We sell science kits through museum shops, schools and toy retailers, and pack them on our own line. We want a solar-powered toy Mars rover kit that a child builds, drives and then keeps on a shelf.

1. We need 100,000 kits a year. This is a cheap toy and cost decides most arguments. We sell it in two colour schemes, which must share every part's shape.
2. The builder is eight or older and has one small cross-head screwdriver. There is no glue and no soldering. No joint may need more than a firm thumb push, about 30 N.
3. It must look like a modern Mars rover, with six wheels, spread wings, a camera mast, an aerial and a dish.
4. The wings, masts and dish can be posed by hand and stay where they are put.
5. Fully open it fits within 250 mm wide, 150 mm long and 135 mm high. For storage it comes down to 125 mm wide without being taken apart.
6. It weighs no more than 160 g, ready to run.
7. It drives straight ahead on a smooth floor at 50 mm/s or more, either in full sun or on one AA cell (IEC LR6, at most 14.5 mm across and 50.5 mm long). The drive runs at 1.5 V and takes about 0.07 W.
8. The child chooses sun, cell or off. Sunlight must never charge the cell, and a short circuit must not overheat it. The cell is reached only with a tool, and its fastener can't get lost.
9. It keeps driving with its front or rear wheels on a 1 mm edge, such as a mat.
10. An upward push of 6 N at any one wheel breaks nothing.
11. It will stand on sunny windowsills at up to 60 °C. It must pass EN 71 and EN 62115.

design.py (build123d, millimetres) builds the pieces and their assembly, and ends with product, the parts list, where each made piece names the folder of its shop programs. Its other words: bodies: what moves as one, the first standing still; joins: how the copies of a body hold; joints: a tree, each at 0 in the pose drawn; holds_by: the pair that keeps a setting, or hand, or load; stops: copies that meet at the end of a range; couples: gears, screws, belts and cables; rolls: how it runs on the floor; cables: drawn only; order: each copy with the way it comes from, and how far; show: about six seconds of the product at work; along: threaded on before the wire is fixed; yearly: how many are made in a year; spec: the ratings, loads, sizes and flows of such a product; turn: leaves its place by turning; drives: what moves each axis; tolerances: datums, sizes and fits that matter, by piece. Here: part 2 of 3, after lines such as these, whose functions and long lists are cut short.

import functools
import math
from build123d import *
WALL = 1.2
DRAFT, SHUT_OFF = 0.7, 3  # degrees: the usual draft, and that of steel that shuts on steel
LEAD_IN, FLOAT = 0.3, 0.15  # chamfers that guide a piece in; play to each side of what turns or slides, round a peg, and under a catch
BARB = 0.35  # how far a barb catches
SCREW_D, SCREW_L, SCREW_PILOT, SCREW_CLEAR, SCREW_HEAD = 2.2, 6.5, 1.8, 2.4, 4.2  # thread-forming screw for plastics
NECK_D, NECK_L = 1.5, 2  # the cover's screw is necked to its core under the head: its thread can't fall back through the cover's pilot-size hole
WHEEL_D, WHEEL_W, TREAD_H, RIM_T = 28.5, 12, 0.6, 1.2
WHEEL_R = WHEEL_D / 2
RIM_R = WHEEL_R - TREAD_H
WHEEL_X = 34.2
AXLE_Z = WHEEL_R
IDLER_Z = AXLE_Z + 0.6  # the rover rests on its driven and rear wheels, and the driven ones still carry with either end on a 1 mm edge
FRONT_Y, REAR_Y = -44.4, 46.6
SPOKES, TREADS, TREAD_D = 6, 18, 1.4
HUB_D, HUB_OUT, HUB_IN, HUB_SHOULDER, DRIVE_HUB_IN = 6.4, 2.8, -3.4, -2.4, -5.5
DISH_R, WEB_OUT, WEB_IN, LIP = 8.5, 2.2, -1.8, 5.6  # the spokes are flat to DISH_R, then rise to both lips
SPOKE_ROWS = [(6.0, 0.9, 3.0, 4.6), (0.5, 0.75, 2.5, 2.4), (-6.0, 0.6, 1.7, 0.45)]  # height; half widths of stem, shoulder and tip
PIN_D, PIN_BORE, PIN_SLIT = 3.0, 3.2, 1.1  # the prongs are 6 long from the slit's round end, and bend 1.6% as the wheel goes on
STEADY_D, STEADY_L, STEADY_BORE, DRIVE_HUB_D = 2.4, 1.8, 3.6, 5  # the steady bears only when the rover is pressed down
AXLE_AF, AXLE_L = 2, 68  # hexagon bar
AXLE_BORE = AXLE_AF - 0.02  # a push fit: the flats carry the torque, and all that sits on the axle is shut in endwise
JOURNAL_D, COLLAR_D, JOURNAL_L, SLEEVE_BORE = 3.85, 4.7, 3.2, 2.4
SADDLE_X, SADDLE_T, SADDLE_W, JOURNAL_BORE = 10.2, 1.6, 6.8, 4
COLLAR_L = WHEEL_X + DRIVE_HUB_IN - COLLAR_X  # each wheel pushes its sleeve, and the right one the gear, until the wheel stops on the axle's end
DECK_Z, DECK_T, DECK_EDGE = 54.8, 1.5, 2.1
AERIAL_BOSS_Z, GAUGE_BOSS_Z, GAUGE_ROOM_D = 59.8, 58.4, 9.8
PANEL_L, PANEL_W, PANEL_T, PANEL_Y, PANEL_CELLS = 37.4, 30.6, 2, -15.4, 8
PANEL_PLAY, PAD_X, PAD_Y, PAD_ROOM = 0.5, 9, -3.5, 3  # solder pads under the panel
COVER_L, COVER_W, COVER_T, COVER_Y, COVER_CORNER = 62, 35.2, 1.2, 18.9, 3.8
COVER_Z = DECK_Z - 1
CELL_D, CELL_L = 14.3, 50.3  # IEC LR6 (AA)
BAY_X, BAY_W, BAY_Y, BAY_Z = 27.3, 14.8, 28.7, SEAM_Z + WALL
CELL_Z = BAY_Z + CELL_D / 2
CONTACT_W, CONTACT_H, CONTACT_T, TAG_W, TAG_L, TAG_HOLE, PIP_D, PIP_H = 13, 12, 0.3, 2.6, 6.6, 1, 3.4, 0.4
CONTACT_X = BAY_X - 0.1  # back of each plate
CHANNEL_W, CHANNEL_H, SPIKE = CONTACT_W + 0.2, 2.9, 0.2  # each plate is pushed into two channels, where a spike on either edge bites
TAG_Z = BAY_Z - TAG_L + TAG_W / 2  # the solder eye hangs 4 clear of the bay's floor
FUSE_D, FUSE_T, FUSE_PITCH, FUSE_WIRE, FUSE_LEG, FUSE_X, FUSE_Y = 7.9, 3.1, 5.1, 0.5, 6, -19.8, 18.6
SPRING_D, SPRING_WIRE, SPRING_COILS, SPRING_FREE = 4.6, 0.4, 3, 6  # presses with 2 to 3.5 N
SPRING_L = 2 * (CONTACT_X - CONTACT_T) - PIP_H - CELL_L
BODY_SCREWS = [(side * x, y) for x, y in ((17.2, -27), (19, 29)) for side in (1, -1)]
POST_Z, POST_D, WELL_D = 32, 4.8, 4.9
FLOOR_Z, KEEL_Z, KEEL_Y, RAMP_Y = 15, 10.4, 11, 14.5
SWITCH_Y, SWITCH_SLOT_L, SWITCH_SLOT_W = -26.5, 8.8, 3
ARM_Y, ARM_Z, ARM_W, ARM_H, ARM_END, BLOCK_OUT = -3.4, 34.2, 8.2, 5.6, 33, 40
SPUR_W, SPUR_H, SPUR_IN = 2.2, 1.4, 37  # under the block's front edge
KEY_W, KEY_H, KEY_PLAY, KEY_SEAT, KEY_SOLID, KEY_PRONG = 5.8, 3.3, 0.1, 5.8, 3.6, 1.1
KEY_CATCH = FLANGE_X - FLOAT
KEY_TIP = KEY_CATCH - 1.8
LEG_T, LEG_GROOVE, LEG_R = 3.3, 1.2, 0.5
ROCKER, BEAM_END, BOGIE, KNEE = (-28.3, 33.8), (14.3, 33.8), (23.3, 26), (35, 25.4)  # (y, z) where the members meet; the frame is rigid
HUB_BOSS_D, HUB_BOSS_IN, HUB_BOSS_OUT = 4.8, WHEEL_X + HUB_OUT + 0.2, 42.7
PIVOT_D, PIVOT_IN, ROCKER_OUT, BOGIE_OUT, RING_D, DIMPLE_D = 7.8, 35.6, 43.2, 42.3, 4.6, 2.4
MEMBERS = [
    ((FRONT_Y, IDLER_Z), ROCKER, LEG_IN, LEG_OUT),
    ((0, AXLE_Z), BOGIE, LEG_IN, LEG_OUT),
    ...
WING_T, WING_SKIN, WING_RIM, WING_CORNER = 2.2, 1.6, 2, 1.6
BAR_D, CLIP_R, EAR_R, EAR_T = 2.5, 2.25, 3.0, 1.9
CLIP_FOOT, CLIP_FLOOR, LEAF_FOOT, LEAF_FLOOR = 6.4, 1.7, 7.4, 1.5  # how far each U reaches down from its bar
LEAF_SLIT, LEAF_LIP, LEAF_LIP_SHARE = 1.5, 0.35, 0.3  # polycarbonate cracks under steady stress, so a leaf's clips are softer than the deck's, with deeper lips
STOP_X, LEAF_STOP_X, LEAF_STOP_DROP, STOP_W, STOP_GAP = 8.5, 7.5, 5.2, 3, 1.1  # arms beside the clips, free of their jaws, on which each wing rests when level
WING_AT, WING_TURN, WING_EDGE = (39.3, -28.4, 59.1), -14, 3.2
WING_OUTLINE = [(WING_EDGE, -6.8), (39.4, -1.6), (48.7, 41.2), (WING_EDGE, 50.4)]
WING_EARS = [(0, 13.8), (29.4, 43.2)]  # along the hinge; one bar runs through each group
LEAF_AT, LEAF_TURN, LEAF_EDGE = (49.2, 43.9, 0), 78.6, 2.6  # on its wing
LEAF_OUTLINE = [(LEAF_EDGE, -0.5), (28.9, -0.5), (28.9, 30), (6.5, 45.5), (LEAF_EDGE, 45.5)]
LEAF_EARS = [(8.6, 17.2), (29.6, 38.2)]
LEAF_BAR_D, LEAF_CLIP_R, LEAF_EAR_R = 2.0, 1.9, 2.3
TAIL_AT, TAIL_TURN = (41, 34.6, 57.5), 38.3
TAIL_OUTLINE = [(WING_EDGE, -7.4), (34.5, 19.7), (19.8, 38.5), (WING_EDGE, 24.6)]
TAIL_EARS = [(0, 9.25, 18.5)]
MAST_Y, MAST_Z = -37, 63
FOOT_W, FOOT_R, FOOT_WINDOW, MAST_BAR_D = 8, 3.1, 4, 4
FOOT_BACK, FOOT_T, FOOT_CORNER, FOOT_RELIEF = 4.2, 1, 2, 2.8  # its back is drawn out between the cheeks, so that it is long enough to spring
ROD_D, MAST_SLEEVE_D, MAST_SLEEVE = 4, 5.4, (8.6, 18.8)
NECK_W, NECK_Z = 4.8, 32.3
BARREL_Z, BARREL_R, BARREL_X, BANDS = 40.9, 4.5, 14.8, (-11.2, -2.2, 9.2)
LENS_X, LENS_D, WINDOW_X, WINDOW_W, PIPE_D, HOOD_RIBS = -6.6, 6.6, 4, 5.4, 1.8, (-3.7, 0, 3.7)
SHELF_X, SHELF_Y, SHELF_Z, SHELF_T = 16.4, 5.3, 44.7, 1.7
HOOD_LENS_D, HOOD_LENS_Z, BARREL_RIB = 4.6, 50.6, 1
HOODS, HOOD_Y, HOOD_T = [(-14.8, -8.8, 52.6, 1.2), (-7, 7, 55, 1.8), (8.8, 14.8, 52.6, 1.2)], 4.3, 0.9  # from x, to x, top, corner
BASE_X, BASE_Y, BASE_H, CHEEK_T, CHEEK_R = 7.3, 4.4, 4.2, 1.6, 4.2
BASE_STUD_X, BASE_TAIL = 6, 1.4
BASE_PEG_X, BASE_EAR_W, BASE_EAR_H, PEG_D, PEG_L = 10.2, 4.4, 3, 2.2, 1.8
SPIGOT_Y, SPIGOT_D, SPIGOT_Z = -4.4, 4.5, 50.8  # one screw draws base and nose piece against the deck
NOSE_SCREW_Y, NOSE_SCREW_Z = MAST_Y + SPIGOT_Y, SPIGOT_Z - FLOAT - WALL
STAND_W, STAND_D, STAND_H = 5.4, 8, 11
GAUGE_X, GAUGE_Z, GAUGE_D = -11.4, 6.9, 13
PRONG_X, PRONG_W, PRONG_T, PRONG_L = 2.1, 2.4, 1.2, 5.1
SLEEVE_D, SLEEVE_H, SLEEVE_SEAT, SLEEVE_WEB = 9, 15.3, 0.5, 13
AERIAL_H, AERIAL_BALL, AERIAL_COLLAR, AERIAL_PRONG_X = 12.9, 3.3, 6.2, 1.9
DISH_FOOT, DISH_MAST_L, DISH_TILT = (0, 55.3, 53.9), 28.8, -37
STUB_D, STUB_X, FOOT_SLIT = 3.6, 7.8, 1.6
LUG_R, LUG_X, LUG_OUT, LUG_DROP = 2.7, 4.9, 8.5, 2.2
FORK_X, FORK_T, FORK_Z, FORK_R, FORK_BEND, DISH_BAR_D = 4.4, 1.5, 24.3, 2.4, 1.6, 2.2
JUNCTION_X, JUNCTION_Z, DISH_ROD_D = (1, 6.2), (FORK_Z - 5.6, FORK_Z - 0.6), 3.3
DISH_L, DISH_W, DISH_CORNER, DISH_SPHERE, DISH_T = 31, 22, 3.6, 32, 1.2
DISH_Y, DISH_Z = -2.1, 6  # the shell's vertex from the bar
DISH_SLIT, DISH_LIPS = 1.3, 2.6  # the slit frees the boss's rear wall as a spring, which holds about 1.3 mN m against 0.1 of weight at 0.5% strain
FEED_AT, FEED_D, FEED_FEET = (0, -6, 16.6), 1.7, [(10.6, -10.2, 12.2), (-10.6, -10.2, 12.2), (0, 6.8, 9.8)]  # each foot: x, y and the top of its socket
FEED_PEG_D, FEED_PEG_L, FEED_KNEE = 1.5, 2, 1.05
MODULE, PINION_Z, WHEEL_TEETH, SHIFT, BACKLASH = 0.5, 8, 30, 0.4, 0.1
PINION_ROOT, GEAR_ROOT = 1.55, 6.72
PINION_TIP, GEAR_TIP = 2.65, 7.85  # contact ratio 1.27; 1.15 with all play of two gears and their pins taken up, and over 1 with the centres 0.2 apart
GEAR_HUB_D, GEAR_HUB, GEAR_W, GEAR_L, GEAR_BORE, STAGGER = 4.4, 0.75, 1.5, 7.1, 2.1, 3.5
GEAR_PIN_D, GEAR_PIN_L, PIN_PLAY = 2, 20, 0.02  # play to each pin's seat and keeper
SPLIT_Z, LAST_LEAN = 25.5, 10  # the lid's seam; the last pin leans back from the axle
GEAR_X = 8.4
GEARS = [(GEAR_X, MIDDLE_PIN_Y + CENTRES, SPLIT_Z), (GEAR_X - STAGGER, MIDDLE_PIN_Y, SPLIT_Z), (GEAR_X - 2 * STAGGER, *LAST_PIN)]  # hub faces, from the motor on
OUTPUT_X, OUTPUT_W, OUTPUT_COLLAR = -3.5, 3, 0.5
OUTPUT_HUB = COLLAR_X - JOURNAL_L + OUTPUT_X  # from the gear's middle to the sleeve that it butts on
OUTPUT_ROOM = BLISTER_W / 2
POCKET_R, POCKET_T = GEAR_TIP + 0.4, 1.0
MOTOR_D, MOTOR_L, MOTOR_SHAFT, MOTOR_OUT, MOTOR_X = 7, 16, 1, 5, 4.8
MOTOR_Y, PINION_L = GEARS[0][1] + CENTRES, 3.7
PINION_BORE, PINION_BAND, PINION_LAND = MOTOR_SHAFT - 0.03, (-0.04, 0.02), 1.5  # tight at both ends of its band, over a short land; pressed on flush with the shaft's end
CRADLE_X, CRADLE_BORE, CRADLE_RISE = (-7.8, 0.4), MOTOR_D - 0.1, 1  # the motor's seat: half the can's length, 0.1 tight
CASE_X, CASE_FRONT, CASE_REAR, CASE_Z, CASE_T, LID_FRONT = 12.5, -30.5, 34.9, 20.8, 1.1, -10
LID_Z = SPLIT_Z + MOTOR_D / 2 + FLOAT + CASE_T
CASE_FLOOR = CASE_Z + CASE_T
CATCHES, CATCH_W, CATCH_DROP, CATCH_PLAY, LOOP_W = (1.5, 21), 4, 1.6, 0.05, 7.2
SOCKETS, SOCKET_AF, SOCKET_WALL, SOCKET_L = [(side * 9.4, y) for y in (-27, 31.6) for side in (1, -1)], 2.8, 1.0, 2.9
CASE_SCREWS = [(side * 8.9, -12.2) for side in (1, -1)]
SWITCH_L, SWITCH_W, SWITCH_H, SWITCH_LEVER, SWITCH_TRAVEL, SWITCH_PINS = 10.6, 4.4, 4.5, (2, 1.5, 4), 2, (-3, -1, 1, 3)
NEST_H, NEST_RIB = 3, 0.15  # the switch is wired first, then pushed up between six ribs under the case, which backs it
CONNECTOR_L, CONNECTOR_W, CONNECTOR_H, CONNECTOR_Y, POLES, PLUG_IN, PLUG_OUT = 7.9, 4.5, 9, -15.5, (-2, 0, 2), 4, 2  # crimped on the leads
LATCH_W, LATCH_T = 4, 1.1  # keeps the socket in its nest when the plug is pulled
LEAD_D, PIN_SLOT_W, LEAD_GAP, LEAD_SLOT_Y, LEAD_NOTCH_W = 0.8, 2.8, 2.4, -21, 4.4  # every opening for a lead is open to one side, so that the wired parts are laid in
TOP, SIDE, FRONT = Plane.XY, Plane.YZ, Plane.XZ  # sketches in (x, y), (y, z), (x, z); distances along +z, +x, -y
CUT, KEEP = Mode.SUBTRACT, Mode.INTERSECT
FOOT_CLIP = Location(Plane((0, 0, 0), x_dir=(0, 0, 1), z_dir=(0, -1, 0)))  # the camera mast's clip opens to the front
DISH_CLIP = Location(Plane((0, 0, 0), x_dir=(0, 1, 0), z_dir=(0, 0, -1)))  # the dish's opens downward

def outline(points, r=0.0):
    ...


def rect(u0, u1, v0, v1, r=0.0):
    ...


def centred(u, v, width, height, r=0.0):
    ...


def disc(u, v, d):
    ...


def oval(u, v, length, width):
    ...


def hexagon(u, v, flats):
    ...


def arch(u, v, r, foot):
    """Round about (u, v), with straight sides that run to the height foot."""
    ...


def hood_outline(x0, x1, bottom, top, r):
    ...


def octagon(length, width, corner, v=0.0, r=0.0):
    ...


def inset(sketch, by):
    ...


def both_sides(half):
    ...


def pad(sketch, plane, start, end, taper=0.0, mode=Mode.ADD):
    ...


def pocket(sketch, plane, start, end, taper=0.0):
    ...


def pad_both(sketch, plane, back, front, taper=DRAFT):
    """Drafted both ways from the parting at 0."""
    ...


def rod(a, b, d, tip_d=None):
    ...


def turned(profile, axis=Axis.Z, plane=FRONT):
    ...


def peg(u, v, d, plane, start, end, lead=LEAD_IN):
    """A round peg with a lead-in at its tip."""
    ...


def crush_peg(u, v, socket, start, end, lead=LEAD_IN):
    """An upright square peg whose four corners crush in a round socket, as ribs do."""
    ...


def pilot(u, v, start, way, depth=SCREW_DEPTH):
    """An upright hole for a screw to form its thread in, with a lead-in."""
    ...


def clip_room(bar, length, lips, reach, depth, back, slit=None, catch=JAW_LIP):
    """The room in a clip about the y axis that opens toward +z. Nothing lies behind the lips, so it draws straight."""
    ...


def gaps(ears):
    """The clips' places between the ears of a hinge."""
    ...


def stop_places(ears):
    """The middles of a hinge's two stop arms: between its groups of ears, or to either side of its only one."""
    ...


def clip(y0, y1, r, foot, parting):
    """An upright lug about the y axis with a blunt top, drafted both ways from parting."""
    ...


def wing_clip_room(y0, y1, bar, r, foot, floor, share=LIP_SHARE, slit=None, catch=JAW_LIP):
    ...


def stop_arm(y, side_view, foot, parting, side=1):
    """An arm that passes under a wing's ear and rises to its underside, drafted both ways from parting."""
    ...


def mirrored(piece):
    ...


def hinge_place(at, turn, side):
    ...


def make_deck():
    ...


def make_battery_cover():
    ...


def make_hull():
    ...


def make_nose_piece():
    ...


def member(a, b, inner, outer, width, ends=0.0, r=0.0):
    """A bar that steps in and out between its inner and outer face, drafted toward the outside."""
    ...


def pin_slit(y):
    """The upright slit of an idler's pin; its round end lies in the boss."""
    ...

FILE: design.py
@functools.cache
def make_side_frame_left():
    shoulder = WHEEL_X + HUB_SHOULDER - FLOAT
    with BuildPart() as frame:
        for a, b, inner, outer in MEMBERS:
            add(member(a, b, inner, outer, LEG_T, r=LEG_R))
        for a, b, inner, outer in MEMBERS:  # channelled from the inside
            add(member(a, b, [(s, x - 1) for s, x in inner], [(s, x + 2.2) for s, x in inner], LEG_GROOVE, 3), mode=CUT)
        # mock rocker and bogie pivots
        for at, out in ((ROCKER, ROCKER_OUT), (BOGIE, BOGIE_OUT)):
            with BuildPart() as pivot:
                pad(disc(*at, PIVOT_D), SIDE, PIVOT_IN, out, DRAFT)
                fillet(pivot.edges().group_by(Axis.X)[-1], 0.5)
            pad(disc(*at, RING_D), SIDE, out, out + 1, 5)
            pocket(disc(*at, DIMPLE_D), SIDE, out + 1, out - 0.4, 5)
            pocket(disc(*at, PIVOT_D - 2.6), SIDE, PIVOT_IN, out - 1.8, 1)
        # block, and the key that snaps through the side plate
        with BuildPart() as block:
            pad(centred(ARM_Y, ARM_Z, ARM_W, ARM_H, LEG_R), SIDE, ARM_END, BLOCK_OUT, DRAFT)
            fillet(block.edges().group_by(Axis.X)[-1], 0.4)
        pad(rect(ARM_Y - ARM_W / 2, ARM_Y - ARM_W / 2 + SPUR_W, ARM_Z - ARM_H / 2 - SPUR_H, ARM_Z, 0.4), SIDE, SPUR_IN, BLOCK_OUT - 0.4)
        half, barb, root = KEY_W / 2, KEY_W / 2 + FLOAT + BARB, ARM_END - KEY_SOLID
        inner, high = half - KEY_PRONG, KEY_H / 2
        prong = [(half, ARM_END), (half, KEY_CATCH), (barb, KEY_CATCH), (barb, KEY_CATCH - 0.3), (half - LEAD_IN, KEY_TIP), (inner, KEY_TIP), (inner, root - 0.6), (inner - 0.6, root)]
        with BuildPart():  # its tip tapers both ways
            pad(outline([(x, ARM_Y + v) for v, x in both_sides(prong)]), TOP, ARM_Z - high, ARM_Z + high)
            pad(outline([(x, ARM_Z + v) for v, x in both_sides([(high, ARM_END), (high, KEY_TIP + 1.3), (high - 2 * LEAD_IN, KEY_TIP)])]), FRONT, -ARM_Y - ARM_W, -ARM_Y + ARM_W, mode=KEEP)
        # hub bosses: split snap pins with oval heads for the idlers, a steady for the driven wheel
        for at in ((FRONT_Y, IDLER_Z), (0, AXLE_Z), (REAR_Y, IDLER_Z)):
            with BuildPart() as boss:
                pad(disc(*at, HUB_BOSS_D), SIDE, HUB_BOSS_IN, HUB_BOSS_OUT, DRAFT)
                fillet(boss.edges().group_by(Axis.X)[-1], 0.4)
            pocket(disc(*at, DIMPLE_D), SIDE, HUB_BOSS_OUT, HUB_BOSS_IN + 1.8, 2)
            if at[0]:
                pad(disc(*at, PIN_D), SIDE, HUB_BOSS_IN, shoulder)
                pad(oval(*at, PIN_BORE + 2 * BARB, PIN_D), SIDE, shoulder, shoulder - 0.3)
                pad(oval(*at, PIN_BORE + 2 * BARB, PIN_D), SIDE, shoulder - 0.3, shoulder - 1.5, 25)
                add(pin_slit(at[0]), mode=CUT)
            else:
                peg(*at, STEADY_D, SIDE, HUB_BOSS_IN, HUB_BOSS_IN - STEADY_L)
    return frame.part


def make_side_frame_right():
    return mirrored(make_side_frame_left())


@functools.cache
def wheel_blank():
    half, inside, lean = WHEEL_W / 2, RIM_R - RIM_T, WHEEL_W / 2 * math.tan(math.radians(DRAFT))
    with BuildPart(mode=Mode.PRIVATE) as spoke:
        for z, stem, shoulder, tip in SPOKE_ROWS:
            with BuildSketch(TOP.offset(z)):
                edge = [(2, stem), (6.2, stem), (DISH_R - 0.1, shoulder), (inside + 1, tip)]
                add(outline(edge + [(u, -v) for u, v in edge[::-1]]))
        loft(ruled=True)
        add(turned([(0, WEB_IN), (DISH_R, WEB_IN), (inside + 0.4, -LIP), (inside + 0.4, LIP), (DISH_R, WEB_OUT), (0, WEB_OUT)]), mode=KEEP)
    with BuildPart(mode=Mode.PRIVATE) as tread:  # a bar from one edge to just past the middle
        r = WHEEL_R - TREAD_D / 2
        add(turned([(0, -0.7), (TREAD_D / 2 - 0.2, -0.55), (TREAD_D / 2, 0), (TREAD_D / 2 - lean, half - 0.4), (0, half - 0.4)]).moved(Pos(r, 0, 0)))
    with BuildPart(mode=Mode.PRIVATE) as wheel:
        add(turned([(inside + lean, -half), (RIM_R - lean, -half), (RIM_R, 0), (RIM_R - lean, half), (inside - lean, half)]))
        fillet([edge for edge in wheel.edges().filter_by(GeomType.CIRCLE) if abs(edge.arc_center.Z) > 1 and edge.radius > RIM_R - RIM_T / 2], 0.3)
        pad(disc(0, 0, HUB_D), TOP, WEB_OUT, HUB_IN, DRAFT)
        pad(disc(0, 0, HUB_D), TOP, WEB_OUT, HUB_OUT)
        with PolarLocations(0, SPOKES):
            add(spoke.part)
        with PolarLocations(0, TREADS):
            add(tread.part)
        with PolarLocations(0, TREADS, 180 / TREADS):
            add(tread.part, rotation=(180, 0, 0))
    return wheel.part


@functools.cache
def make_idler_wheel():
    with BuildPart() as wheel:
        add(wheel_blank())
        pocket(disc(0, 0, PIN_BORE), TOP, HUB_OUT, HUB_IN)
        pocket(disc(0, 0, PIN_BORE + 0.5), TOP, HUB_OUT, HUB_OUT - 0.25, 45)
        pocket(disc(0, 0, PIN_BORE + 1.2), TOP, HUB_IN, HUB_SHOULDER)
    return wheel.part


@functools.cache
def make_drive_wheel():
    with BuildPart() as wheel:
        add(wheel_blank())
        pad(disc(0, 0, DRIVE_HUB_D), TOP, HUB_IN, DRIVE_HUB_IN, DRAFT)
        pocket(hexagon(0, 0, AXLE_BORE), TOP, DRIVE_HUB_IN, AXLE_L / 2 - WHEEL_X)  # blind: the wheel stops on the axle's end
        pocket(hexagon(0, 0, AXLE_AF + 0.4), TOP, DRIVE_HUB_IN, DRIVE_HUB_IN + 0.45, 30)
        pocket(disc(0, 0, HUB_D + 1), TOP, HUB_OUT, HUB_OUT - 0.3)  # it runs clear of the middle leg, which keeps it on
        pocket(disc(0, 0, STEADY_BORE), TOP, HUB_OUT, HUB_OUT - STEADY_L - 0.2)
    return wheel.part


@functools.cache
def make_axle():
    with BuildPart() as axle:
        pad(hexagon(0, 0, AXLE_AF), TOP, -AXLE_L / 2, AXLE_L / 2)
        chamfer(axle.edges().filter_by(Plane.XY), 0.2)
    return axle.part


@functools.cache
def make_axle_sleeve():
    with BuildPart() as sleeve:
        pad(disc(0, 0, COLLAR_D), TOP, 0, COLLAR_L, 0.5)
        peg(0, 0, JOURNAL_D, TOP, 0, -JOURNAL_L, 0.2)
        pocket(hexagon(0, 0, AXLE_BORE), TOP, WALL, -JOURNAL_L)
        pocket(disc(0, 0, SLEEVE_BORE), TOP, WALL, COLLAR_L, -0.5)
        pocket(hexagon(0, 0, AXLE_AF + 0.2), TOP, -JOURNAL_L, LEAD_IN - JOURNAL_L, 30)
    return sleeve.part


# ---- Gears ----
def teeth(count, shift, root, tip, backlash=0.0):
    """Involute teeth of 20 degrees, the first one on +u."""
    alpha, pitch = math.radians(20), MODULE * count / 2
    base = pitch * math.cos(alpha)
    thick = MODULE * (math.pi / 2 + 2 * shift * math.tan(alpha)) - backlash

    def point(r, k, way):
        roll = math.acos(min(base / r, 1))
        angle = 2 * math.pi * k / count + way * (thick / (2 * pitch) + math.tan(alpha) - alpha - math.tan(roll) + roll)
        return r * math.cos(angle), r * math.sin(angle)

    with BuildSketch() as sketch:
        with BuildLine():
            for k in range(count):
                for way in (-1, 1):
                    Line(point(root, k, way), point(base, k, way))
                    ThreePointArc(point(base, k, way), point((base + tip) / 2, k, way), point(tip, k, way))
                Line(point(tip, k, -1), point(tip, k, 1))
                Line(point(root, k, 1), point(root, k + 1, -1))
        make_face()
    return sketch.sketch


@functools.cache
def make_motor_pinion():
    with BuildPart() as pinion:
        pad(teeth(PINION_Z, SHIFT, PINION_ROOT, PINION_TIP), TOP, 0, PINION_L)
        pocket(disc(0, 0, PINION_BORE), TOP, 0, PINION_LAND)
        pocket(disc(0, 0, MOTOR_SHAFT + 0.05), TOP, PINION_LAND, PINION_L)  # guides the shaft to the land
        pocket(disc(0, 0, MOTOR_SHAFT + 0.5), TOP, PINION_L, PINION_L - 0.5, 35)
    return pinion.part


@functools.cache
def make_compound_gear():
    with BuildPart() as gear:
        pad(disc(0, 0, GEAR_HUB_D), TOP, 0, GEAR_HUB)
        pad(teeth(WHEEL_TEETH, -SHIFT, GEAR_ROOT, GEAR_TIP, BACKLASH), TOP, GEAR_HUB, GEAR_HUB + GEAR_W)
        pad(teeth(PINION_Z, SHIFT, PINION_ROOT, PINION_TIP), TOP, GEAR_HUB + GEAR_W, GEAR_L)
        pocket(disc(0, 0, GEAR_BORE), TOP, 0, GEAR_L)
    return gear.part


@functools.cache
def make_output_gear():
    near, far = -OUTPUT_W / 2 - OUTPUT_COLLAR, OUTPUT_HUB
    with BuildPart() as gear:
        pad(disc(0, 0, GEAR_HUB_D), TOP, near, far)
        pad(teeth(WHEEL_TEETH, -SHIFT, GEAR_ROOT, GEAR_TIP, BACKLASH), TOP, -OUTPUT_W / 2, OUTPUT_W / 2)
        pocket(hexagon(0, 0, AXLE_BORE), TOP, near, far)
    return gear.part


# ---- Gearbox ----
def gear_pocket(gear, wall, way, level):
    """The part of a gear's chamber that lies beyond level, downward (way -1) or upward; wall 0 is its room."""
    x, y, z = gear
    r, x0, x1 = POCKET_R + wall, x - GEAR_L - FLOAT - wall, x + FLOAT + wall
    with BuildPart(mode=Mode.PRIVATE) as body:
        pad(disc(y, z, 2 * r), SIDE, x0 - 0.2, x1 + 0.2)
        pad(rect(x0 - 0.08, x1 + 0.08, y - r - 1, y + r + 1), TOP, level, z + way * (r + 1), DRAFT, KEEP)
    return body.part


def lid_plan(shrink):
    with BuildSketch() as sketch:
        add(rect(shrink - CASE_X, CASE_X - shrink, LID_FRONT + shrink, CASE_REAR - shrink))
        fillet(sketch.vertices().group_by(Axis.Y)[0], 6 - shrink)
    return sketch.sketch


@functools.cache
def make_gearbox_case():
    floor, inner = CASE_FLOOR, CASE_X - CASE_T
    with BuildPart() as case:
        pad(rect(-CASE_X, CASE_X, CASE_FRONT, CASE_REAR), TOP, SPLIT_Z, CASE_Z, DRAFT)
        pocket(rect(-inner, inner, CASE_FRONT + CASE_T, LID_FRONT + 6) - lid_plan(0), TOP, SPLIT_Z, floor, DRAFT)
        pocket(lid_plan(CASE_T), TOP, SPLIT_Z, floor, DRAFT)
        # staggered gear pockets; the last is open toward the axle
        for gear in GEARS:
            add(gear_pocket(gear, POCKET_T, -1, CASE_Z + 0.5))
        pocket(rect(-RAMP_Y, GEARS[2][1] + 6.6, 0, AXLE_Z + 3), SIDE, -SADDLE_X, GEARS[2][0] + 2)
        for gear in GEARS:
            add(gear_pocket(gear, 0, -1, floor + 0.1), mode=CUT)
        pocket(rect(OUTPUT_X - OUTPUT_ROOM, OUTPUT_X + OUTPUT_ROOM, -POCKET_R, POCKET_R), TOP, AXLE_Z, CASE_Z, DRAFT)
        # pin seats in the side walls, and a thrust post at each end of each gear that does not run against a seat
        for x, y, z in GEARS:
            for side in (1, -1):
                pad(rect(side * (GEAR_X + FLOAT + 0.2), side * (inner + 0.2), y - 2.2, y + 2.2), TOP, floor, SPLIT_Z, DRAFT)
                pocket(arch(y, z, GEAR_PIN_D / 2 + PIN_PLAY, SPLIT_Z + 1), SIDE, side * GEAR_X, side * (GEAR_PIN_L / 2 + 0.2))
            for face, way in ((x + FLOAT, 1), (x - GEAR_L - FLOAT, -1)):
                if face < GEAR_X:
                    pad(rect(face, face + way, y - 1.1, y + 1.1), TOP, CASE_Z + 0.1, z - GEAR_PIN_D / 2 - 0.1)
        # motor's cradle, the stop under its nose, and the notch for its leads
        pad(rect(*CRADLE_X, MOTOR_Y - MOTOR_D / 2 - CASE_T, CASE_REAR - 0.1), TOP, floor - 0.1, SPLIT_Z + CRADLE_RISE, DRAFT)
        pocket(arch(MOTOR_Y, SPLIT_Z, CRADLE_BORE / 2, LID_Z), SIDE, *CRADLE_X)
        pad(rect(MOTOR_Y - 1.2, CASE_REAR - 0.5, floor - 0.1, SPLIT_Z - 1.5), SIDE, MOTOR_X + FLOAT, MOTOR_X + FLOAT + 0.9)
        pocket(rect(MOTOR_Y - LEAD_NOTCH_W / 2, MOTOR_Y + LEAD_NOTCH_W / 2, SPLIT_Z - 1, SPLIT_Z), SIDE, -CASE_X, -inner + 0.2)
        # upper halves of the axle's bearings
        for side in (1, -1):
            pad(rect(side * (SADDLE_X - SADDLE_T + 0.1), side * (SADDLE_X - 0.1), 0.1 - SADDLE_W / 2, SADDLE_W / 2 - 0.1), TOP, AXLE_Z, CASE_Z, -DRAFT)
            pocket(disc(0, AXLE_Z, JOURNAL_BORE), SIDE, side * (SADDLE_X - SADDLE_T), side * SADDLE_X)
            for y in CATCHES:  # nubs for the lid's loops
                pad(outline([(side * (CASE_X - 0.3), SPLIT_Z), (side * CASE_X, SPLIT_Z), (side * (CASE_X + 0.55), SPLIT_Z - 1.1), (side * (CASE_X + 0.55), SPLIT_Z - CATCH_DROP), (side * (CASE_X - 0.3), SPLIT_Z - CATCH_DROP)]), FRONT, -y - CATCH_W / 2, -y + CATCH_W / 2)
        # the switch's nest with its ribs, the slot for its pins, and a gap through which its leads slip in from the front
        with BuildPart():
            pad(centred(0, SWITCH_Y, SWITCH_L + 4.4, SWITCH_W + 2.3), TOP, CASE_Z, CASE_Z - NEST_H, DRAFT)
            pocket(centred(0, SWITCH_Y, SWITCH_L + 0.2, SWITCH_W + 0.2), TOP, CASE_Z, CASE_Z - NEST_H, -DRAFT)
            ribs = [(side * (SWITCH_L / 2 + 0.1), SWITCH_Y) for side in (1, -1)] + [(side * 3.6, SWITCH_Y + way * (SWITCH_W / 2 + 0.1)) for side in (1, -1) for way in (1, -1)]
            for x, y in ribs:
                pad(disc(x, y, 2 * NEST_RIB), TOP, CASE_Z, CASE_Z - NEST_H + LEAD_IN)
        pocket(centred(0, SWITCH_Y, SWITCH_L + 0.2, PIN_SLOT_W), TOP, CASE_Z, floor)
        for end in (SPLIT_Z, CASE_Z - NEST_H):
            pocket(rect(-LEAD_GAP / 2, LEAD_GAP / 2, CASE_FRONT - 1, SWITCH_Y), TOP, CASE_Z + CASE_T / 2, end, -DRAFT)
        # holes for the screws, hexagon sockets for the hull's pegs
        for x, y in CASE_SCREWS:
            pocket(disc(x, y, SCREW_CLEAR), TOP, CASE_Z, floor)
        for x, y in SOCKETS:
            pad(hexagon(x, y, SOCKET_AF + 2 * SOCKET_WALL), TOP, FLOOR_Z + WALL, CASE_Z, -DRAFT)
            pocket(hexagon(x, y, SOCKET_AF), TOP, FLOOR_Z + WALL, FLOOR_Z + WALL + SOCKET_L)
        # nest and latch for the connector's socket, open to the front for its leads
        face, catch = CONNECTOR_Y + CONNECTOR_W / 2 + FLOAT, floor + CONNECTOR_H + FLOAT
        nest = centred(0, CONNECTOR_Y, CONNECTOR_L + 2.2, CONNECTOR_W + 2.2) - centred(0, CONNECTOR_Y, CONNECTOR_L + 0.2, CONNECTOR_W + 0.2)
        pad(nest - centred(0, CONNECTOR_Y, LATCH_W + 2.2, 2 * CONNECTOR_W), TOP, floor, floor + NEST_H)
        with BuildPart():
            tip = face - FLOAT - BARB - 0.1
            pad(outline([(face + 0.1, floor), (face, catch), (tip, catch), (tip, catch + 0.3), (face, catch + 1.3), (face + LATCH_T - 0.1, catch + 1.3), (face + LATCH_T + 0.1, floor)]), SIDE, -LATCH_W, LATCH_W)
            pad(centred(0, face, LATCH_W, 6), TOP, floor, catch + 1.3, DRAFT, KEEP)
        pocket(rect(-LATCH_W / 2, LATCH_W / 2, CONNECTOR_Y, face + 0.1), TOP, CASE_Z, floor)
        pocket(rect(1 - CONNECTOR_L / 2, CONNECTOR_L / 2 - 1, LEAD_SLOT_Y, CONNECTOR_Y + 1), TOP, CASE_Z, floor)
        pocket(centred(0, LEAD_SLOT_Y, 9, 4, 1), TOP, CASE_Z, floor)
    return case.part


@functools.cache
def make_gearbox_lid():
    roof, inner = LID_Z - CASE_T, CASE_X - CASE_T
    with BuildPart() as lid:
        pad(lid_plan(0), TOP, SPLIT_Z, LID_Z, DRAFT)
        for gear in GEARS:
            add(gear_pocket(gear, POCKET_T, 1, LID_Z - 0.5))
        pocket(lid_plan(CASE_T), TOP, SPLIT_Z, roof, DRAFT)
        for gear in GEARS:
            add(gear_pocket(gear, 0, 1, roof - 0.1), mode=CUT)
        # keepers over the pins
        over = GEAR_PIN_D / 2 + PIN_PLAY
        for _, y, z in GEARS:
            for side in (1, -1):
                pad(rect(side * (GEAR_X + FLOAT + 0.3), side * (inner + 0.2), y - 1.1, y + 1.1), TOP, roof, SPLIT_Z + over)
                if z < SPLIT_Z:
                    pad(rect(side * (GEAR_X + FLOAT + 0.3), side * GEAR_PIN_L / 2, y - 0.9, y + 0.9), TOP, SPLIT_Z + over, z + over)
        pocket(rect(MOTOR_Y - LEAD_NOTCH_W / 2, MOTOR_Y + LEAD_NOTCH_W / 2, SPLIT_Z, SPLIT_Z + 2.6), SIDE, -CASE_X, -inner + 0.2)  # motor's leads
        pocket(rect(CRADLE_X[0] - FLOAT, CRADLE_X[1] + FLOAT, MOTOR_Y, CASE_REAR), TOP, SPLIT_Z, SPLIT_Z + CRADLE_RISE + FLOAT)  # its cradle
        # loops that hang from the roof and snap over the case's nubs
        bar = SPLIT_Z - CATCH_DROP - CATCH_PLAY
        for side in (1, -1):
            for y in CATCHES:
                pocket(rect(side * (inner - 0.3), side * (CASE_X + 1), y - LOOP_W / 2 - 1, y + LOOP_W / 2 + 1), TOP, SPLIT_Z, roof, DRAFT)
                with BuildPart():
                    pad(rect(side * inner, side * (CASE_X + 1.25), y - LOOP_W / 2, y + LOOP_W / 2), TOP, bar - 1.2, LID_Z, DRAFT)
                    pocket(rect(0, side * (CASE_X + 0.15), y - LOOP_W, y + LOOP_W), TOP, bar - 1.2, roof, DRAFT)
                    pocket(rect(0, side * (CASE_X + 2), y - CATCH_W / 2 - 0.3, y + CATCH_W / 2 + 0.3), TOP, bar, LID_Z, -DRAFT)
    return lid.part


# ---- Wings ----
def panel(points, ears, bar, ear_r):
    """A rimmed panel with ears, and a bar between each two of them."""
    edge = points[0][0]
    with BuildPart(mode=Mode.PRIVATE) as body:
        pad(outline(points, WING_CORNER), TOP, -WING_T, 0)
        fillet(body.edges().filter_by(Plane.XY), 0.7)
        pocket(inset(outline(points), WING_RIM), TOP, 0, WING_SKIN - WING_T, 25)
        for group in ears:
            for y in group:
                pad(disc(0, 0, 2 * ear_r) + rect(0, edge + 1, -WING_T, 0), FRONT, -y, -y - EAR_T)
            add(rod((0, group[0] + 0.5, 0), (0, group[-1] + EAR_T - 0.5, 0), bar))
    return body.part


@functools.cache
def make_side_wing_left():
    with BuildPart() as wing:
        add(panel(WING_OUTLINE, WING_EARS, BAR_D, EAR_R))
        with Locations(hinge_place(LEAF_AT, LEAF_TURN, 1)):
            for y0, y1 in gaps(LEAF_EARS):
                pad(rect(-LEAF_EDGE - 1.2, -LEAF_CLIP_R + 0.3, y0, y1), TOP, -WING_T, -0.7)
                add(clip(y0, y1, LEAF_CLIP_R, LEAF_FOOT, WING_T / 2))
                add(wing_clip_room(y0, y1, LEAF_BAR_D, LEAF_CLIP_R, LEAF_FOOT, LEAF_FLOOR, LEAF_LIP_SHARE, LEAF_SLIT, LEAF_LIP), mode=CUT)
            under, root = -LEAF_EAR_R - FLOAT, -LEAF_EDGE - WING_RIM - 1
            side_view = [(root, -WING_T / 2), (-LEAF_EDGE, -WING_T / 2), (-LEAF_EDGE + 0.4, under), (LEAF_EDGE - 0.6, under), (LEAF_EDGE + 0.6, -WING_T), (LEAF_STOP_X, -WING_T), (LEAF_STOP_X - 0.1, -WING_T - WALL), (0, -LEAF_STOP_DROP), (root + 1.6, -LEAF_STOP_DROP)]
            for y in stop_places(LEAF_EARS):
                add(stop_arm(y, side_view, LEAF_FOOT, WING_T / 2))
    return wing.part


@functools.cache
def make_outer_leaf_left():
    with BuildPart() as leaf:
        add(panel(LEAF_OUTLINE, LEAF_EARS, LEAF_BAR_D, LEAF_EAR_R))
    return leaf.part


@functools.cache
def make_rear_wing_left():
    with BuildPart() as wing:
        add(panel(TAIL_OUTLINE, TAIL_EARS, BAR_D, EAR_R))
    return wing.part


def make_side_wing_right():
    return mirrored(make_side_wing_left())


def make_outer_leaf_right():
    return mirrored(make_outer_leaf_left())


def make_rear_wing_right():
    return mirrored(make_rear_wing_left())

# ---- Masts and ornaments ----
@functools.cache
def make_camera_mast():
    shelf_top, pipe_x, pipe_z = SHELF_Z + SHELF_T, BARREL_X + 0.3, BARREL_Z - BARREL_R - 0.4
    with BuildPart() as mast:
        # post
        add(rod((0, 0, FOOT_R - 1), (0, 0, NECK_Z + 1), ROD_D))
        add(rod((0, 0, MAST_SLEEVE[0]), (0, 0, MAST_SLEEVE[1]), MAST_SLEEVE_D))
        pad(octagon(NECK_W, NECK_W, 0.5), TOP, NECK_Z, BARREL_Z - 2)
        # foot: a clip that opens to the front, with a window behind its lips
        pad(disc(0, 0, 2 * FOOT_R) + (rect(-FOOT_R, FOOT_BACK, -FOOT_R, FOOT_R, FOOT_CORNER) & rect(0, FOOT_BACK, -FOOT_R, FOOT_R)), SIDE, -FOOT_W / 2, FOOT_W / 2)
        add(FOOT_CLIP * clip_room(MAST_BAR_D, FOOT_W + 1, FOOT_WINDOW, FOOT_R + 0.1, FOOT_BACK - FOOT_T, FOOT_BACK + 0.1, FOOT_RELIEF), mode=CUT)
        # barrel with its bands, lens, window, end knob and pipe
        with BuildPart() as barrel:
            add(rod((-BARREL_X, 0, BARREL_Z), (BARREL_X, 0, BARREL_Z), 2 * BARREL_R))
            fillet(barrel.edges().filter_by(GeomType.CIRCLE), 0.6)
        for x in BANDS:
            add(turned([(x - 0.8, 1), (x + 0.8, 1), (x + 0.8, BARREL_R - 0.3), (x + 0.5, BARREL_R + 0.6), (x - 0.5, BARREL_R + 0.6), (x - 0.8, BARREL_R - 0.3)], Axis.X).moved(Pos(0, 0, BARREL_Z)))
        pad(disc(LENS_X, BARREL_Z, LENS_D), FRONT, 1.5, SHELF_Y + 0.1, 3)
        pocket(disc(LENS_X, BARREL_Z, LENS_D - 2 * WALL), FRONT, SHELF_Y + 0.1, BARREL_R + 0.1, 5)
        pad(centred(WINDOW_X, BARREL_Z, WINDOW_W, WINDOW_W, 0.6), FRONT, 2.5, BARREL_R + 0.15, 5)
        pocket(centred(WINDOW_X, BARREL_Z, WINDOW_W - 1.8, WINDOW_W - 1.8), FRONT, BARREL_R + 0.15, BARREL_R - 0.55, 5)
        add(rod((-BARREL_X + 1, 0, BARREL_Z), (-SHELF_X - 0.6, 0, BARREL_Z), 4.4, 4))
        add(rod((pipe_x, 0, BARREL_Z), (pipe_x, 0, pipe_z + 1.5), PIPE_D))
        add(rod((1, 0, pipe_z), (pipe_x - 1.5, 0, pipe_z), PIPE_D))
        with Locations((pipe_x, 0, BARREL_Z)):
            Sphere(PIPE_D / 2)
        revolve(TOP.offset(pipe_z + 1.5) * disc(pipe_x, 0, PIPE_D), Axis((pipe_x - 1.5, 0, pipe_z + 1.5), (0, 1, 0)), 90)
        # shelf and three hoods
        pad_both(rect(-SHELF_X, SHELF_X, SHELF_Z, shelf_top, 0.3), FRONT, SHELF_Y, SHELF_Y)
        pad_both(rect(-BARREL_X + 0.7, BARREL_X - 0.7, BARREL_Z + 2, SHELF_Z + 0.5), FRONT, 2.5, 2.5, 0)
        for x0, x1, top, r in HOODS:
            pad_both(hood_outline(x0, x1, shelf_top - 0.5, top, r), FRONT, HOOD_Y, HOOD_Y)
            pocket(hood_outline(x0 + HOOD_T, x1 - HOOD_T, shelf_top + 0.05, top - HOOD_T, r - 0.7), FRONT, HOOD_Y, 1.1 - HOOD_Y, DRAFT)
        pad(disc(0, HOOD_LENS_Z, HOOD_LENS_D), FRONT, 1.1 - HOOD_Y, 1.7 - HOOD_Y, 10)  # a lens at the back of the middle hood
        pocket(disc(0, HOOD_LENS_Z, HOOD_LENS_D - 2), FRONT, 1.7 - HOOD_Y, 1.2 - HOOD_Y, 10)
        for x in HOOD_RIBS:
            pad(rect(x - 0.8, x + 0.8, shelf_top - 0.5, shelf_top + 4.8, 0.3), FRONT, -HOOD_Y, -HOOD_Y - 0.8, 10)
        # the barrel is hollow from behind, with a low rib in its middle
        with BuildPart(mode=CUT):
            pad(arch(0, BARREL_Z, BARREL_R - 1.2, BARREL_Z + 10).rotate(Axis((0, BARREL_Z, 0), (0, 0, 1)), -90), SIDE, -BARREL_X, BARREL_X)
            pad(rect(-BARREL_X + 1.3, BARREL_X - 1.3, BARREL_Z - BARREL_R + 1.1, BARREL_Z + BARREL_R - 1.1), FRONT, -BARREL_R - 1, 2.4, 2.5, KEEP)
            pocket(centred(0, BARREL_Z, BARREL_RIB, 2 * BARREL_R), FRONT, 2.5, 0.5, DRAFT)
    return mast.part


@functools.cache
def make_mast_base():
    axis_z, inner = MAST_Z - DECK_Z, FOOT_W / 2 + FLOAT
    with BuildPart() as base:
        pad(rect(-BASE_X, BASE_X, -BASE_Y, BASE_Y, 0.8), TOP, 0, BASE_H, 1)
        pad(rect(-3, 3, SPIGOT_Y - SPIGOT_D / 2 - FLOAT, 0, 0.5), TOP, 0, BASE_H - 0.2, 1)
        pad(rect(-5.5, 5.5, 0, BASE_Y + BASE_TAIL, 0.5), TOP, 0, BASE_H - 0.2, 1)
        for side in (1, -1):
            pad(hexagon(side * BASE_PEG_X, 0, BASE_EAR_W) + rect(side * (BASE_X - 1), side * BASE_PEG_X, -BASE_EAR_W / 2, BASE_EAR_W / 2), TOP, 0, BASE_EAR_H)
            pocket(disc(side * BASE_PEG_X, 0, PEG_D + FLOAT), TOP, 0, PEG_L + 0.2)
            pad(disc(side * BASE_STUD_X, -BASE_Y - 0.1, 3), TOP, 0, 2)
            pad(disc(side * BASE_STUD_X, -BASE_Y - 0.1, 2.1), TOP, 2, 3.7)
            with BuildPart():
                pad(arch(0, axis_z, CHEEK_R, BASE_H), SIDE, side * (inner - 1), side * (inner + 3))
                pad(rect(side * (inner - 0.05), side * (inner + CHEEK_T + 0.1), -CHEEK_R, CHEEK_R), TOP, BASE_H, axis_z + CHEEK_R + 1, DRAFT, KEEP)
        # the bar, with a window under it; the spigot that takes the screw
        pocket(centred(0, 0, 2 * inner, MAST_BAR_D + 2 * FLOAT), TOP, 0, BASE_H, DRAFT)
        add(rod((-inner - 0.5, 0, axis_z), (inner + 0.5, 0, axis_z), MAST_BAR_D))
        pad(disc(0, SPIGOT_Y, SPIGOT_D), TOP, 0, SPIGOT_Z - DECK_Z, 0.5)
        pilot(0, SPIGOT_Y, SPIGOT_Z - DECK_Z, 1)
    return base.part


def prongs(x, length):
    """A stem that hangs from 0 and ends in two springy legs, which catch length below it."""
    pad(rect(PRONG_T - x, x - PRONG_T, min(PRONG_L - length, 0), 0.5), FRONT, -PRONG_W / 2, PRONG_W / 2)
    for side in (1, -1):
        leg = [(x - PRONG_T, 0.5), (x, 0.5), (x, -length), (x + BARB + 0.1, -length), (x + BARB + 0.1, -length - 0.3), (x - 0.05, -length - 1.6), (x - PRONG_T, -length - 1.6)]
        pad(outline([(side * u, v) for u, v in leg]), FRONT, -PRONG_W / 2, PRONG_W / 2)


@functools.cache
def make_round_instrument():
    with BuildPart() as gauge:
        pad_both(rect(-STAND_W / 2, STAND_W / 2, 0, STAND_H, 0.4), FRONT, STAND_D / 2, STAND_D / 2)
        pad(rect(-STAND_W / 2 + 0.1, STAND_W / 2 - 0.1, STAND_H - 4, STAND_H - 0.3, 0.4), FRONT, STAND_D / 2, STAND_D / 2 + 1.2, 10)
        with BuildPart() as knob:
            add(rod((0, 0, GAUGE_Z), (STAND_W / 2 + 1.6, 0, GAUGE_Z), 4))
            fillet(knob.edges().group_by(Axis.X)[-1], 0.4)
        add(rod((0, 0, GAUGE_Z), (GAUGE_X + GAUGE_D / 2 - 1, 0, GAUGE_Z), 2.6))
        with BuildPart() as dial:
            pad_both(disc(GAUGE_X, GAUGE_Z, GAUGE_D), FRONT, 1.3, 2.4, 3)
            fillet(dial.edges().group_by(Axis.Y)[-1], 0.6)
        pocket(disc(GAUGE_X, GAUGE_Z, GAUGE_D - 3.8), FRONT, -1.3, 0.8, 10)
        pocket(rect(-STAND_W / 2 + 1.1, STAND_W / 2 - 1.1, 1.1, STAND_H - 1.1), FRONT, -STAND_D / 2, STAND_D / 2 - WALL, DRAFT)
        prongs(PRONG_X, PRONG_L + FLOAT)
    return gauge.part


@functools.cache
def make_aerial_sleeve():
    with BuildPart() as sleeve:
        pad(disc(0, 0, SLEEVE_D), TOP, 0, SLEEVE_H, DRAFT)
        fillet(sleeve.edges().group_by(Axis.Z)[-1], 0.3)
        pocket(disc(0, 0, SLEEVE_D - 2.2), TOP, 0, SLEEVE_WEB - WALL, DRAFT)
        pocket(disc(0, 0, SLEEVE_D - 2.4), TOP, SLEEVE_H, SLEEVE_WEB)
        pocket(disc(0, 0, AERIAL_COLLAR - 0.8), TOP, 0, SLEEVE_H)
    return sleeve.part


@functools.cache
def make_aerial():
    with BuildPart() as aerial:
        add(turned([(0, 0), (AERIAL_COLLAR / 2, 0), (AERIAL_COLLAR / 2, 1), (2.05, 1), (1.15, AERIAL_H - 1), (0, AERIAL_H - 1)]))
        with Locations((0, 0, AERIAL_H)):
            Sphere(AERIAL_BALL / 2)
        prongs(AERIAL_PRONG_X, SLEEVE_WEB + WALL + FLOAT)
    return aerial.part


@functools.cache
def make_dish_mast():
    with BuildPart() as mast:
        add(rod((0, 0, 3), (0, 0, FORK_Z + 0.5), DISH_ROD_D))
        # forked foot, with a stub for each of the deck's lugs
        pad(arch(0, 2.1, 3.4, 0), FRONT, -1.5, 1.5)
        for side in (1, -1):
            add(rod((0, 0, 0), (side * (LUG_X - FLOAT), 0, 0), 4.4))
            peg(0, 0, STUB_D, SIDE, side * (LUG_X - FLOAT), side * STUB_X)
        pocket(arch(0, 2.6, FOOT_SLIT / 2, -3), FRONT, -3, 3)
        # collar, junction box and its conduit
        low, high = JUNCTION_Z
        add(rod((0, 0, low + 0.4), (0, 0, high - 0.6), DISH_ROD_D + 1.1))
        with BuildPart() as box:
            pad(rect(*JUNCTION_X, low, high, 0.9), FRONT, -1.5, 1.5)
            fillet(box.edges().filter_by(Plane.XZ), 0.35)
        for z in (low + 1.3, high - 1.3):
            pad(disc(JUNCTION_X[1] - 2, z, 1.5), FRONT, 1.5, 2.1, 10)
        add(rod((2.3, 0, low + 0.6), (1.7, 0, 8), 1.6, 1.3))
        # closed fork and the dish's bar
        pad(rect(-FORK_X + 0.5, FORK_X - 0.5, FORK_Z, FORK_Z + 1.4), FRONT, -2, 2)
        for side in (1, -1):
            with BuildPart() as cheek:
                pad(arch(0, DISH_MAST_L, FORK_R, FORK_Z), SIDE, side * (FORK_X - FORK_T), side * FORK_X)
                fillet(cheek.faces().sort_by(Axis.X)[-1 if side > 0 else 0].edges(), 0.5)
        for side in (1, -1):  # the fork's lower corners are rounded, inside and outside
            out, inside = side * (FORK_X - FORK_BEND), side * (FORK_X - FORK_T - 0.7)
            pocket(rect(out, side * (FORK_X + 1), FORK_Z - 0.1, FORK_Z + FORK_BEND) - disc(out, FORK_Z + FORK_BEND, 2 * FORK_BEND), FRONT, -3, 3)
            pad(rect(inside, side * (FORK_X - FORK_T), FORK_Z + 1.4, FORK_Z + 2.1) - disc(inside, FORK_Z + 2.1, 1.4), FRONT, -2, 2)
        add(rod((-FORK_X + 1, 0, DISH_MAST_L), (FORK_X - 1, 0, DISH_MAST_L), DISH_BAR_D))
    return mast.part


def dish_ball(lift):
    """The sphere that lies lift above the dish's back."""
    return Solid.make_sphere(DISH_SPHERE - lift, Plane((0, DISH_Y, DISH_Z + DISH_SPHERE), z_dir=(1, 0, 0), x_dir=(0, 0, 1)))


def dish_hollow():
    """The room in the dish's boss, open through the shell; in front of the rear wall it runs out through both sides."""
    half, top, rear = FORK_X - FORK_T - FLOAT, DISH_Z + 3, [(1.2, 2.8), (2.5, DISH_Z + 3)]
    with BuildPart(mode=Mode.PRIVATE) as room:
        for width, front in ((half - 1.1, [(-6.4, top), (-5.2, DISH_Z - 0.6), (-1.2, 2.8)]), (half + 0.2, [(-0.8, top), (-0.7, 2.8)])):
            with BuildPart():
                pad(outline(rear + front), SIDE, -FORK_X, FORK_X)
                pad(rect(-width, width, -9, 6), TOP, top, 0, DRAFT, KEEP)
    return room.part


@functools.cache
def make_dish():
    half = FORK_X - FORK_T - FLOAT
    with BuildPart() as dish:
        add(dish_ball(0))
        pad(octagon(DISH_L, DISH_W, DISH_CORNER, DISH_Y), TOP, DISH_Z - 1, DISH_Z + 8, mode=KEEP)
        # boss that clips on the bar, and the rib in front of it
        with BuildPart() as boss:
            pad(disc(0, 0, 4.6) + outline([(-2.2, -0.6), (2.25, -0.4), (3.6, DISH_Z + 1.2), (-7, DISH_Z + 1.2), (-6.4, DISH_Z - 1.4)]), SIDE, -4, 4)
            pad(rect(-half - 0.06, half + 0.06, -9, 6), TOP, DISH_Z + 2, -3, DRAFT, KEEP)
            chamfer([edge for edge in boss.edges() if edge.center().Y < -4 and abs(edge.center().X) > half - 0.5], 0.6)
        add(rod((0, -6, DISH_Z - 0.5), (0, -11.4, DISH_Z + 1.5), 1.6))
        with Locations((0, -11.4, DISH_Z + 1.5)):
            Sphere(0.78)
        add(dish_ball(DISH_T), mode=CUT)
        add(DISH_CLIP * clip_room(DISH_BAR_D, 2 * FORK_X, DISH_LIPS, 2.6, DISH_Z - 2, 3.2, DISH_SLIT), mode=CUT)
        add(dish_hollow(), mode=CUT)
        # sockets for the feed frame
        for x, y, top in FEED_FEET:
            with BuildPart():
                pad(disc(x, y, FEED_PEG_D + 1.8), TOP, top, DISH_Z)
                add(dish_ball(DISH_T / 2), mode=KEEP)
            pocket(disc(x, y, FEED_PEG_D), TOP, top, top - FEED_PEG_L - 0.1)
    return dish.part


@functools.cache
def make_feed_frame():
    with BuildPart() as feed:
        add(turned([(0, -3), (0.9, -3), (1.7, -1), (1.7, 0.9), (0.6, 0.9), (0.5, 1.7), (0, 1.7)]).moved(Pos(FEED_AT)))
        for x, y, top in FEED_FEET:
            pad(disc(x, y, FEED_D + 0.7), TOP, top, top + 2)
            add(rod(FEED_AT, (x, y, top + FEED_KNEE), FEED_D))
            crush_peg(x, y, FEED_PEG_D, top, top - FEED_PEG_L, 0.2)
    return feed.part


# ---- Contacts ----
def contact_edge():
    """One side of a contact plate about the cell's axis, from its top corner down past its spike to its bottom corner."""
    half, low = CONTACT_W / 2, BAY_Z - CELL_Z
    return [(half, low + CONTACT_H), (half, low + 2.2), (half + SPIKE, low + 2.2), (half + SPIKE, low + 1.9), (half, low + 1.1), (half, low)]


@functools.cache
def make_contact_plate():
    """Flat in x and y, with a pip toward +z and a solder tag toward -y."""
    low, eye = BAY_Z - CELL_Z, TAG_Z - CELL_Z
    with BuildSketch() as blank:
        add(outline(both_sides(contact_edge())))
        fillet([*blank.vertices().group_by(Axis.Y)[0], *blank.vertices().group_by(Axis.Y)[-1]], 0.8)
        add(arch(0, eye, TAG_W / 2, low))
    with BuildPart() as plate:
        pad(blank.sketch, TOP, 0, CONTACT_T)
        pad(disc(0, 0, PIP_D + 2 * PIP_H), TOP, CONTACT_T, CONTACT_T + PIP_H, 45)
        pocket(disc(0, 0, PIP_D + 2 * PIP_H), TOP, 0, PIP_H, 45)
        pocket(disc(0, eye, TAG_HOLE), TOP, 0, CONTACT_T)
    return plate.part


def make_contact_spring():
    with BuildPart() as spring:
        pad(disc(0, 0, SPRING_D) - disc(0, 0, SPRING_D - 2 * SPRING_WIRE), TOP, 0, SPRING_L)
    return spring.part


# ---- Bought pieces ----
def make_cell():
    with BuildPart() as cell:
        pad(disc(0, 0, CELL_D), TOP, 0, CELL_L - 1.2)
        chamfer(cell.edges().filter_by(GeomType.CIRCLE), 0.4)
        pad(disc(0, 0, 5.1), TOP, CELL_L - 1.2, CELL_L)
    return cell.part


def make_screw():
    with BuildPart() as screw:
        add(turned([(0, -SCREW_L), (0.2, -SCREW_L), (SCREW_D / 2, 1.76 - SCREW_L), (SCREW_D / 2, 0), (SCREW_HEAD / 2, 0), (SCREW_HEAD / 2, 1.06), (1.4, 1.83), (0, 1.83)]))
        pocket(rect(-1.1, 1.1, -0.25, 0.25) + rect(-0.25, 0.25, -1.1, 1.1), TOP, 1.83, 0.8)
    return screw.part


def make_cover_screw():
    """Captive: the head of the other screws, a plain neck, and a thread with a blunt end."""
    with BuildPart() as screw:
        add(make_screw())
        pocket(disc(0, 0, SCREW_HEAD), TOP, 0, -SCREW_L)
        pad(disc(0, 0, NECK_D), TOP, 0, -NECK_L)
        peg(0, 0, SCREW_D, TOP, -NECK_L, -SCREW_L, 0.5)
    return screw.part


def make_fuse():
    """A coated disc on two legs; the longer one is cranked to lie across the contact's tag."""
    x, tag_x, tag_y = FUSE_PITCH / 2, FUSE_WIRE / 2 + CONTACT_T - CONTACT_X - FUSE_X, BAY_Y - FUSE_Y
    with BuildPart() as fuse:
        with BuildLine() as leg:
            FilletPolyline((-x, 0), (-x, FUSE_LEG), (tag_x, FUSE_LEG + 1), (tag_x, tag_y + TAG_W / 2 + 0.5), radius=0.8)
        sweep(FRONT * disc(-x, 0, FUSE_WIRE), leg.line)
        add(rod((x, 0, 0), (x, FUSE_LEG, 0), FUSE_WIRE))
        with BuildPart() as body:
            pad(disc(0, 0, FUSE_D), TOP, -FUSE_T / 2, FUSE_T / 2)
            fillet(body.edges().filter_by(GeomType.CIRCLE), 1)
    return fuse.part


def make_gear_pin():
    with BuildPart() as pin:
        pad(disc(0, 0, GEAR_PIN_D), TOP, 0, GEAR_PIN_L)
        chamfer(pin.edges().filter_by(GeomType.CIRCLE), 0.2)
    return pin.part


def make_motor_can():
    with BuildPart() as can:
        pad(disc(0, 0, MOTOR_D), TOP, 0, -MOTOR_L)
        fillet(can.edges().group_by(Axis.Z)[-1], 0.4)
        pad(disc(0, 0, 2.5), TOP, 0, 0.5)
        pocket(disc(0, 0, MOTOR_D - 1), TOP, -MOTOR_L, 0.4 - MOTOR_L)
        pocket(disc(0, 0, MOTOR_SHAFT + 0.06), TOP, 0.5, 2 - MOTOR_L)
    return can.part


def make_motor_shaft():
    with BuildPart() as shaft:
        pad(disc(0, 0, MOTOR_SHAFT), TOP, 3 - MOTOR_L, MOTOR_OUT)
        chamfer(shaft.edges().group_by(Axis.Z)[-1], 0.1)
    return shaft.part


def make_switch_body():
    with BuildPart() as body:
        pad(rect(-SWITCH_L / 2 + 0.2, SWITCH_L / 2 - 0.2, -SWITCH_W / 2 + 0.2, SWITCH_W / 2 - 0.2), TOP, 0, SWITCH_H)
        pad(rect(-SWITCH_L / 2, SWITCH_L / 2, -SWITCH_W / 2, SWITCH_W / 2), TOP, 0.8, SWITCH_H)
        run = SWITCH_LEVER[0] / 2 + SWITCH_TRAVEL + 0.1
        pocket(rect(-run, run, -SWITCH_LEVER[1] / 2 - 0.1, SWITCH_LEVER[1] / 2 + 0.1), TOP, SWITCH_H, SWITCH_H - 1)
        for x in SWITCH_PINS:
            pad(rect(x - 0.3, x + 0.3, -0.2, 0.2), TOP, 0, -3.2)
        for x in (-5.1, 5.1):
            pad(rect(x - 0.15, x + 0.15, -0.55, 0.55), TOP, 1, -3)
    return body.part


def make_switch_lever():
    with BuildPart() as lever:  # at one end of its travel
        pad(centred(-SWITCH_TRAVEL, 0, *SWITCH_LEVER[:2]), TOP, SWITCH_H - 0.95, SWITCH_H + SWITCH_LEVER[2])
    return lever.part


def plug_plan():
    return centred(0, 0, CONNECTOR_L - 1.2, CONNECTOR_W - 1.2) + rect(-0.6, 0.6, -CONNECTOR_W / 2, 0)


def make_connector_socket():
    with BuildPart() as socket:
        pad(rect(-CONNECTOR_L / 2, CONNECTOR_L / 2, -CONNECTOR_W / 2, CONNECTOR_W / 2), TOP, 0, CONNECTOR_H)
        pocket(plug_plan(), TOP, CONNECTOR_H, CONNECTOR_H - PLUG_IN)  # the notch keys the plug
        for x in POLES:  # the crimped leads enter from below
            pocket(rect(x - 0.6, x + 0.6, -0.7, 0.7), TOP, 0, 0.5)
    return socket.part


def make_connector_plug():
    with BuildPart() as plug:
        pad(plug_plan(), TOP, CONNECTOR_H - PLUG_IN, CONNECTOR_H)
        pad(centred(0, 0, CONNECTOR_L, CONNECTOR_W - 1.2), TOP, CONNECTOR_H, CONNECTOR_H + PLUG_OUT)
        for x in POLES:
            pocket(rect(x - 0.6, x + 0.6, -0.7, 0.7), TOP, CONNECTOR_H + PLUG_OUT, CONNECTOR_H + PLUG_OUT - 0.5)
    return plug.part


def make_solar_panel():
    """A board with a row of cut cells, the tabs that link them, and two solder pads underneath."""
    pitch, face = (PANEL_L - 2) / PANEL_CELLS, PANEL_T - 0.15
    with BuildPart() as board:
        pad(rect(-PANEL_L / 2, PANEL_L / 2, -PANEL_W / 2, PANEL_W / 2, 0.5), TOP, 0, face)
        with GridLocations(pitch, 0, PANEL_CELLS, 1):
            pad(rect(0.25 - pitch / 2, pitch / 2 - 0.25, 1.2 - PANEL_W / 2, PANEL_W / 2 - 1.2), TOP, face, PANEL_T - 0.05)
        with GridLocations(pitch, 8, PANEL_CELLS - 1, 4):
            pad(outline([(1, 0), (0, 1.4), (-1, 0), (0, -1.4)]), TOP, face, PANEL_T)
        for side in (1, -1):
            pad(disc(side * PAD_X, PAD_Y - PANEL_Y, 3.5), TOP, 0, -0.1)
    return board.part


# ---- Places ----
def across(x, y, z, way=1, turn=0.0):
    """A piece whose z axis lies across the rover, toward way."""
    return Location(Plane((x, y, z), x_dir=(0, 1, 0), z_dir=(way, 0, 0))) * Rot(0, 0, turn)


def meshed(shafts):
    """The turn of each pinion, from the axle up, that puts its teeth in the gaps of the wheel before it."""
    turns = [0.0]
    for (y0, z0), (y1, z1) in zip(shafts, shafts[1:]):
        line = math.degrees(math.atan2(z1 - z0, y0 - y1))
        turns.append((line + (180 - (turns[-1] - line - 180) * WHEEL_TEETH) / PINION_Z) % (360 / PINION_Z))
    return turns


TURNS = meshed([(0, AXLE_Z), *(gear[1:] for gear in GEARS[::-1]), (MOTOR_Y, SPLIT_Z)])[::-1]  # motor first
WINGS = {side: hinge_place(WING_AT, WING_TURN, side) for side in (1, -1)}
LEAVES = {side: WINGS[side] * hinge_place(LEAF_AT, LEAF_TURN, side) for side in (1, -1)}
TAILS = {side: hinge_place(TAIL_AT, TAIL_TURN, side) for side in (1, -1)}
DISH_PLACE = Pos(DISH_FOOT) * Pos(0, 0, DISH_MAST_L) * Rot(DISH_TILT, 0, 0)
SWITCH_PLACE = Pos(0, SWITCH_Y, CASE_Z) * Rot(180, 0, 0)
SLEEVE_Z = AERIAL_BOSS_Z - SLEEVE_SEAT
SOLDER_Z = TAG_Z + (TAG_HOLE + FUSE_WIRE) / 2
SCREWS = [  # 1 to 4 close the body, 5 and 6 hold the gearbox, 7 the nose piece and mast base
    *(Pos(x, y, POST_Z - WALL) * Rot(180, 0, 0) for x, y in BODY_SCREWS),
    *(Pos(x, y, CASE_FLOOR) for x, y in CASE_SCREWS),
    Pos(0, NOSE_SCREW_Y, NOSE_SCREW_Z) * Rot(180, 0, 0),
]

if __name__ == "__main__":
    idler, driven, gear, pin, sleeve, contact, screw = make_idler_wheel(), make_drive_wheel(), make_compound_gear(), make_gear_pin(), make_axle_sleeve(), make_contact_plate(), make_screw()
    assembly = Compound(children=[
        Pos(0, 0, 0) * make_hull(),  # Hull-1
        Pos(0, 0, 0) * make_deck(),  # Deck-1
        Pos(0, 0, 0) * make_nose_piece(),  # Nose piece-1
        Pos(0, COVER_Y, COVER_Z) * make_battery_cover(),  # Battery cover-1
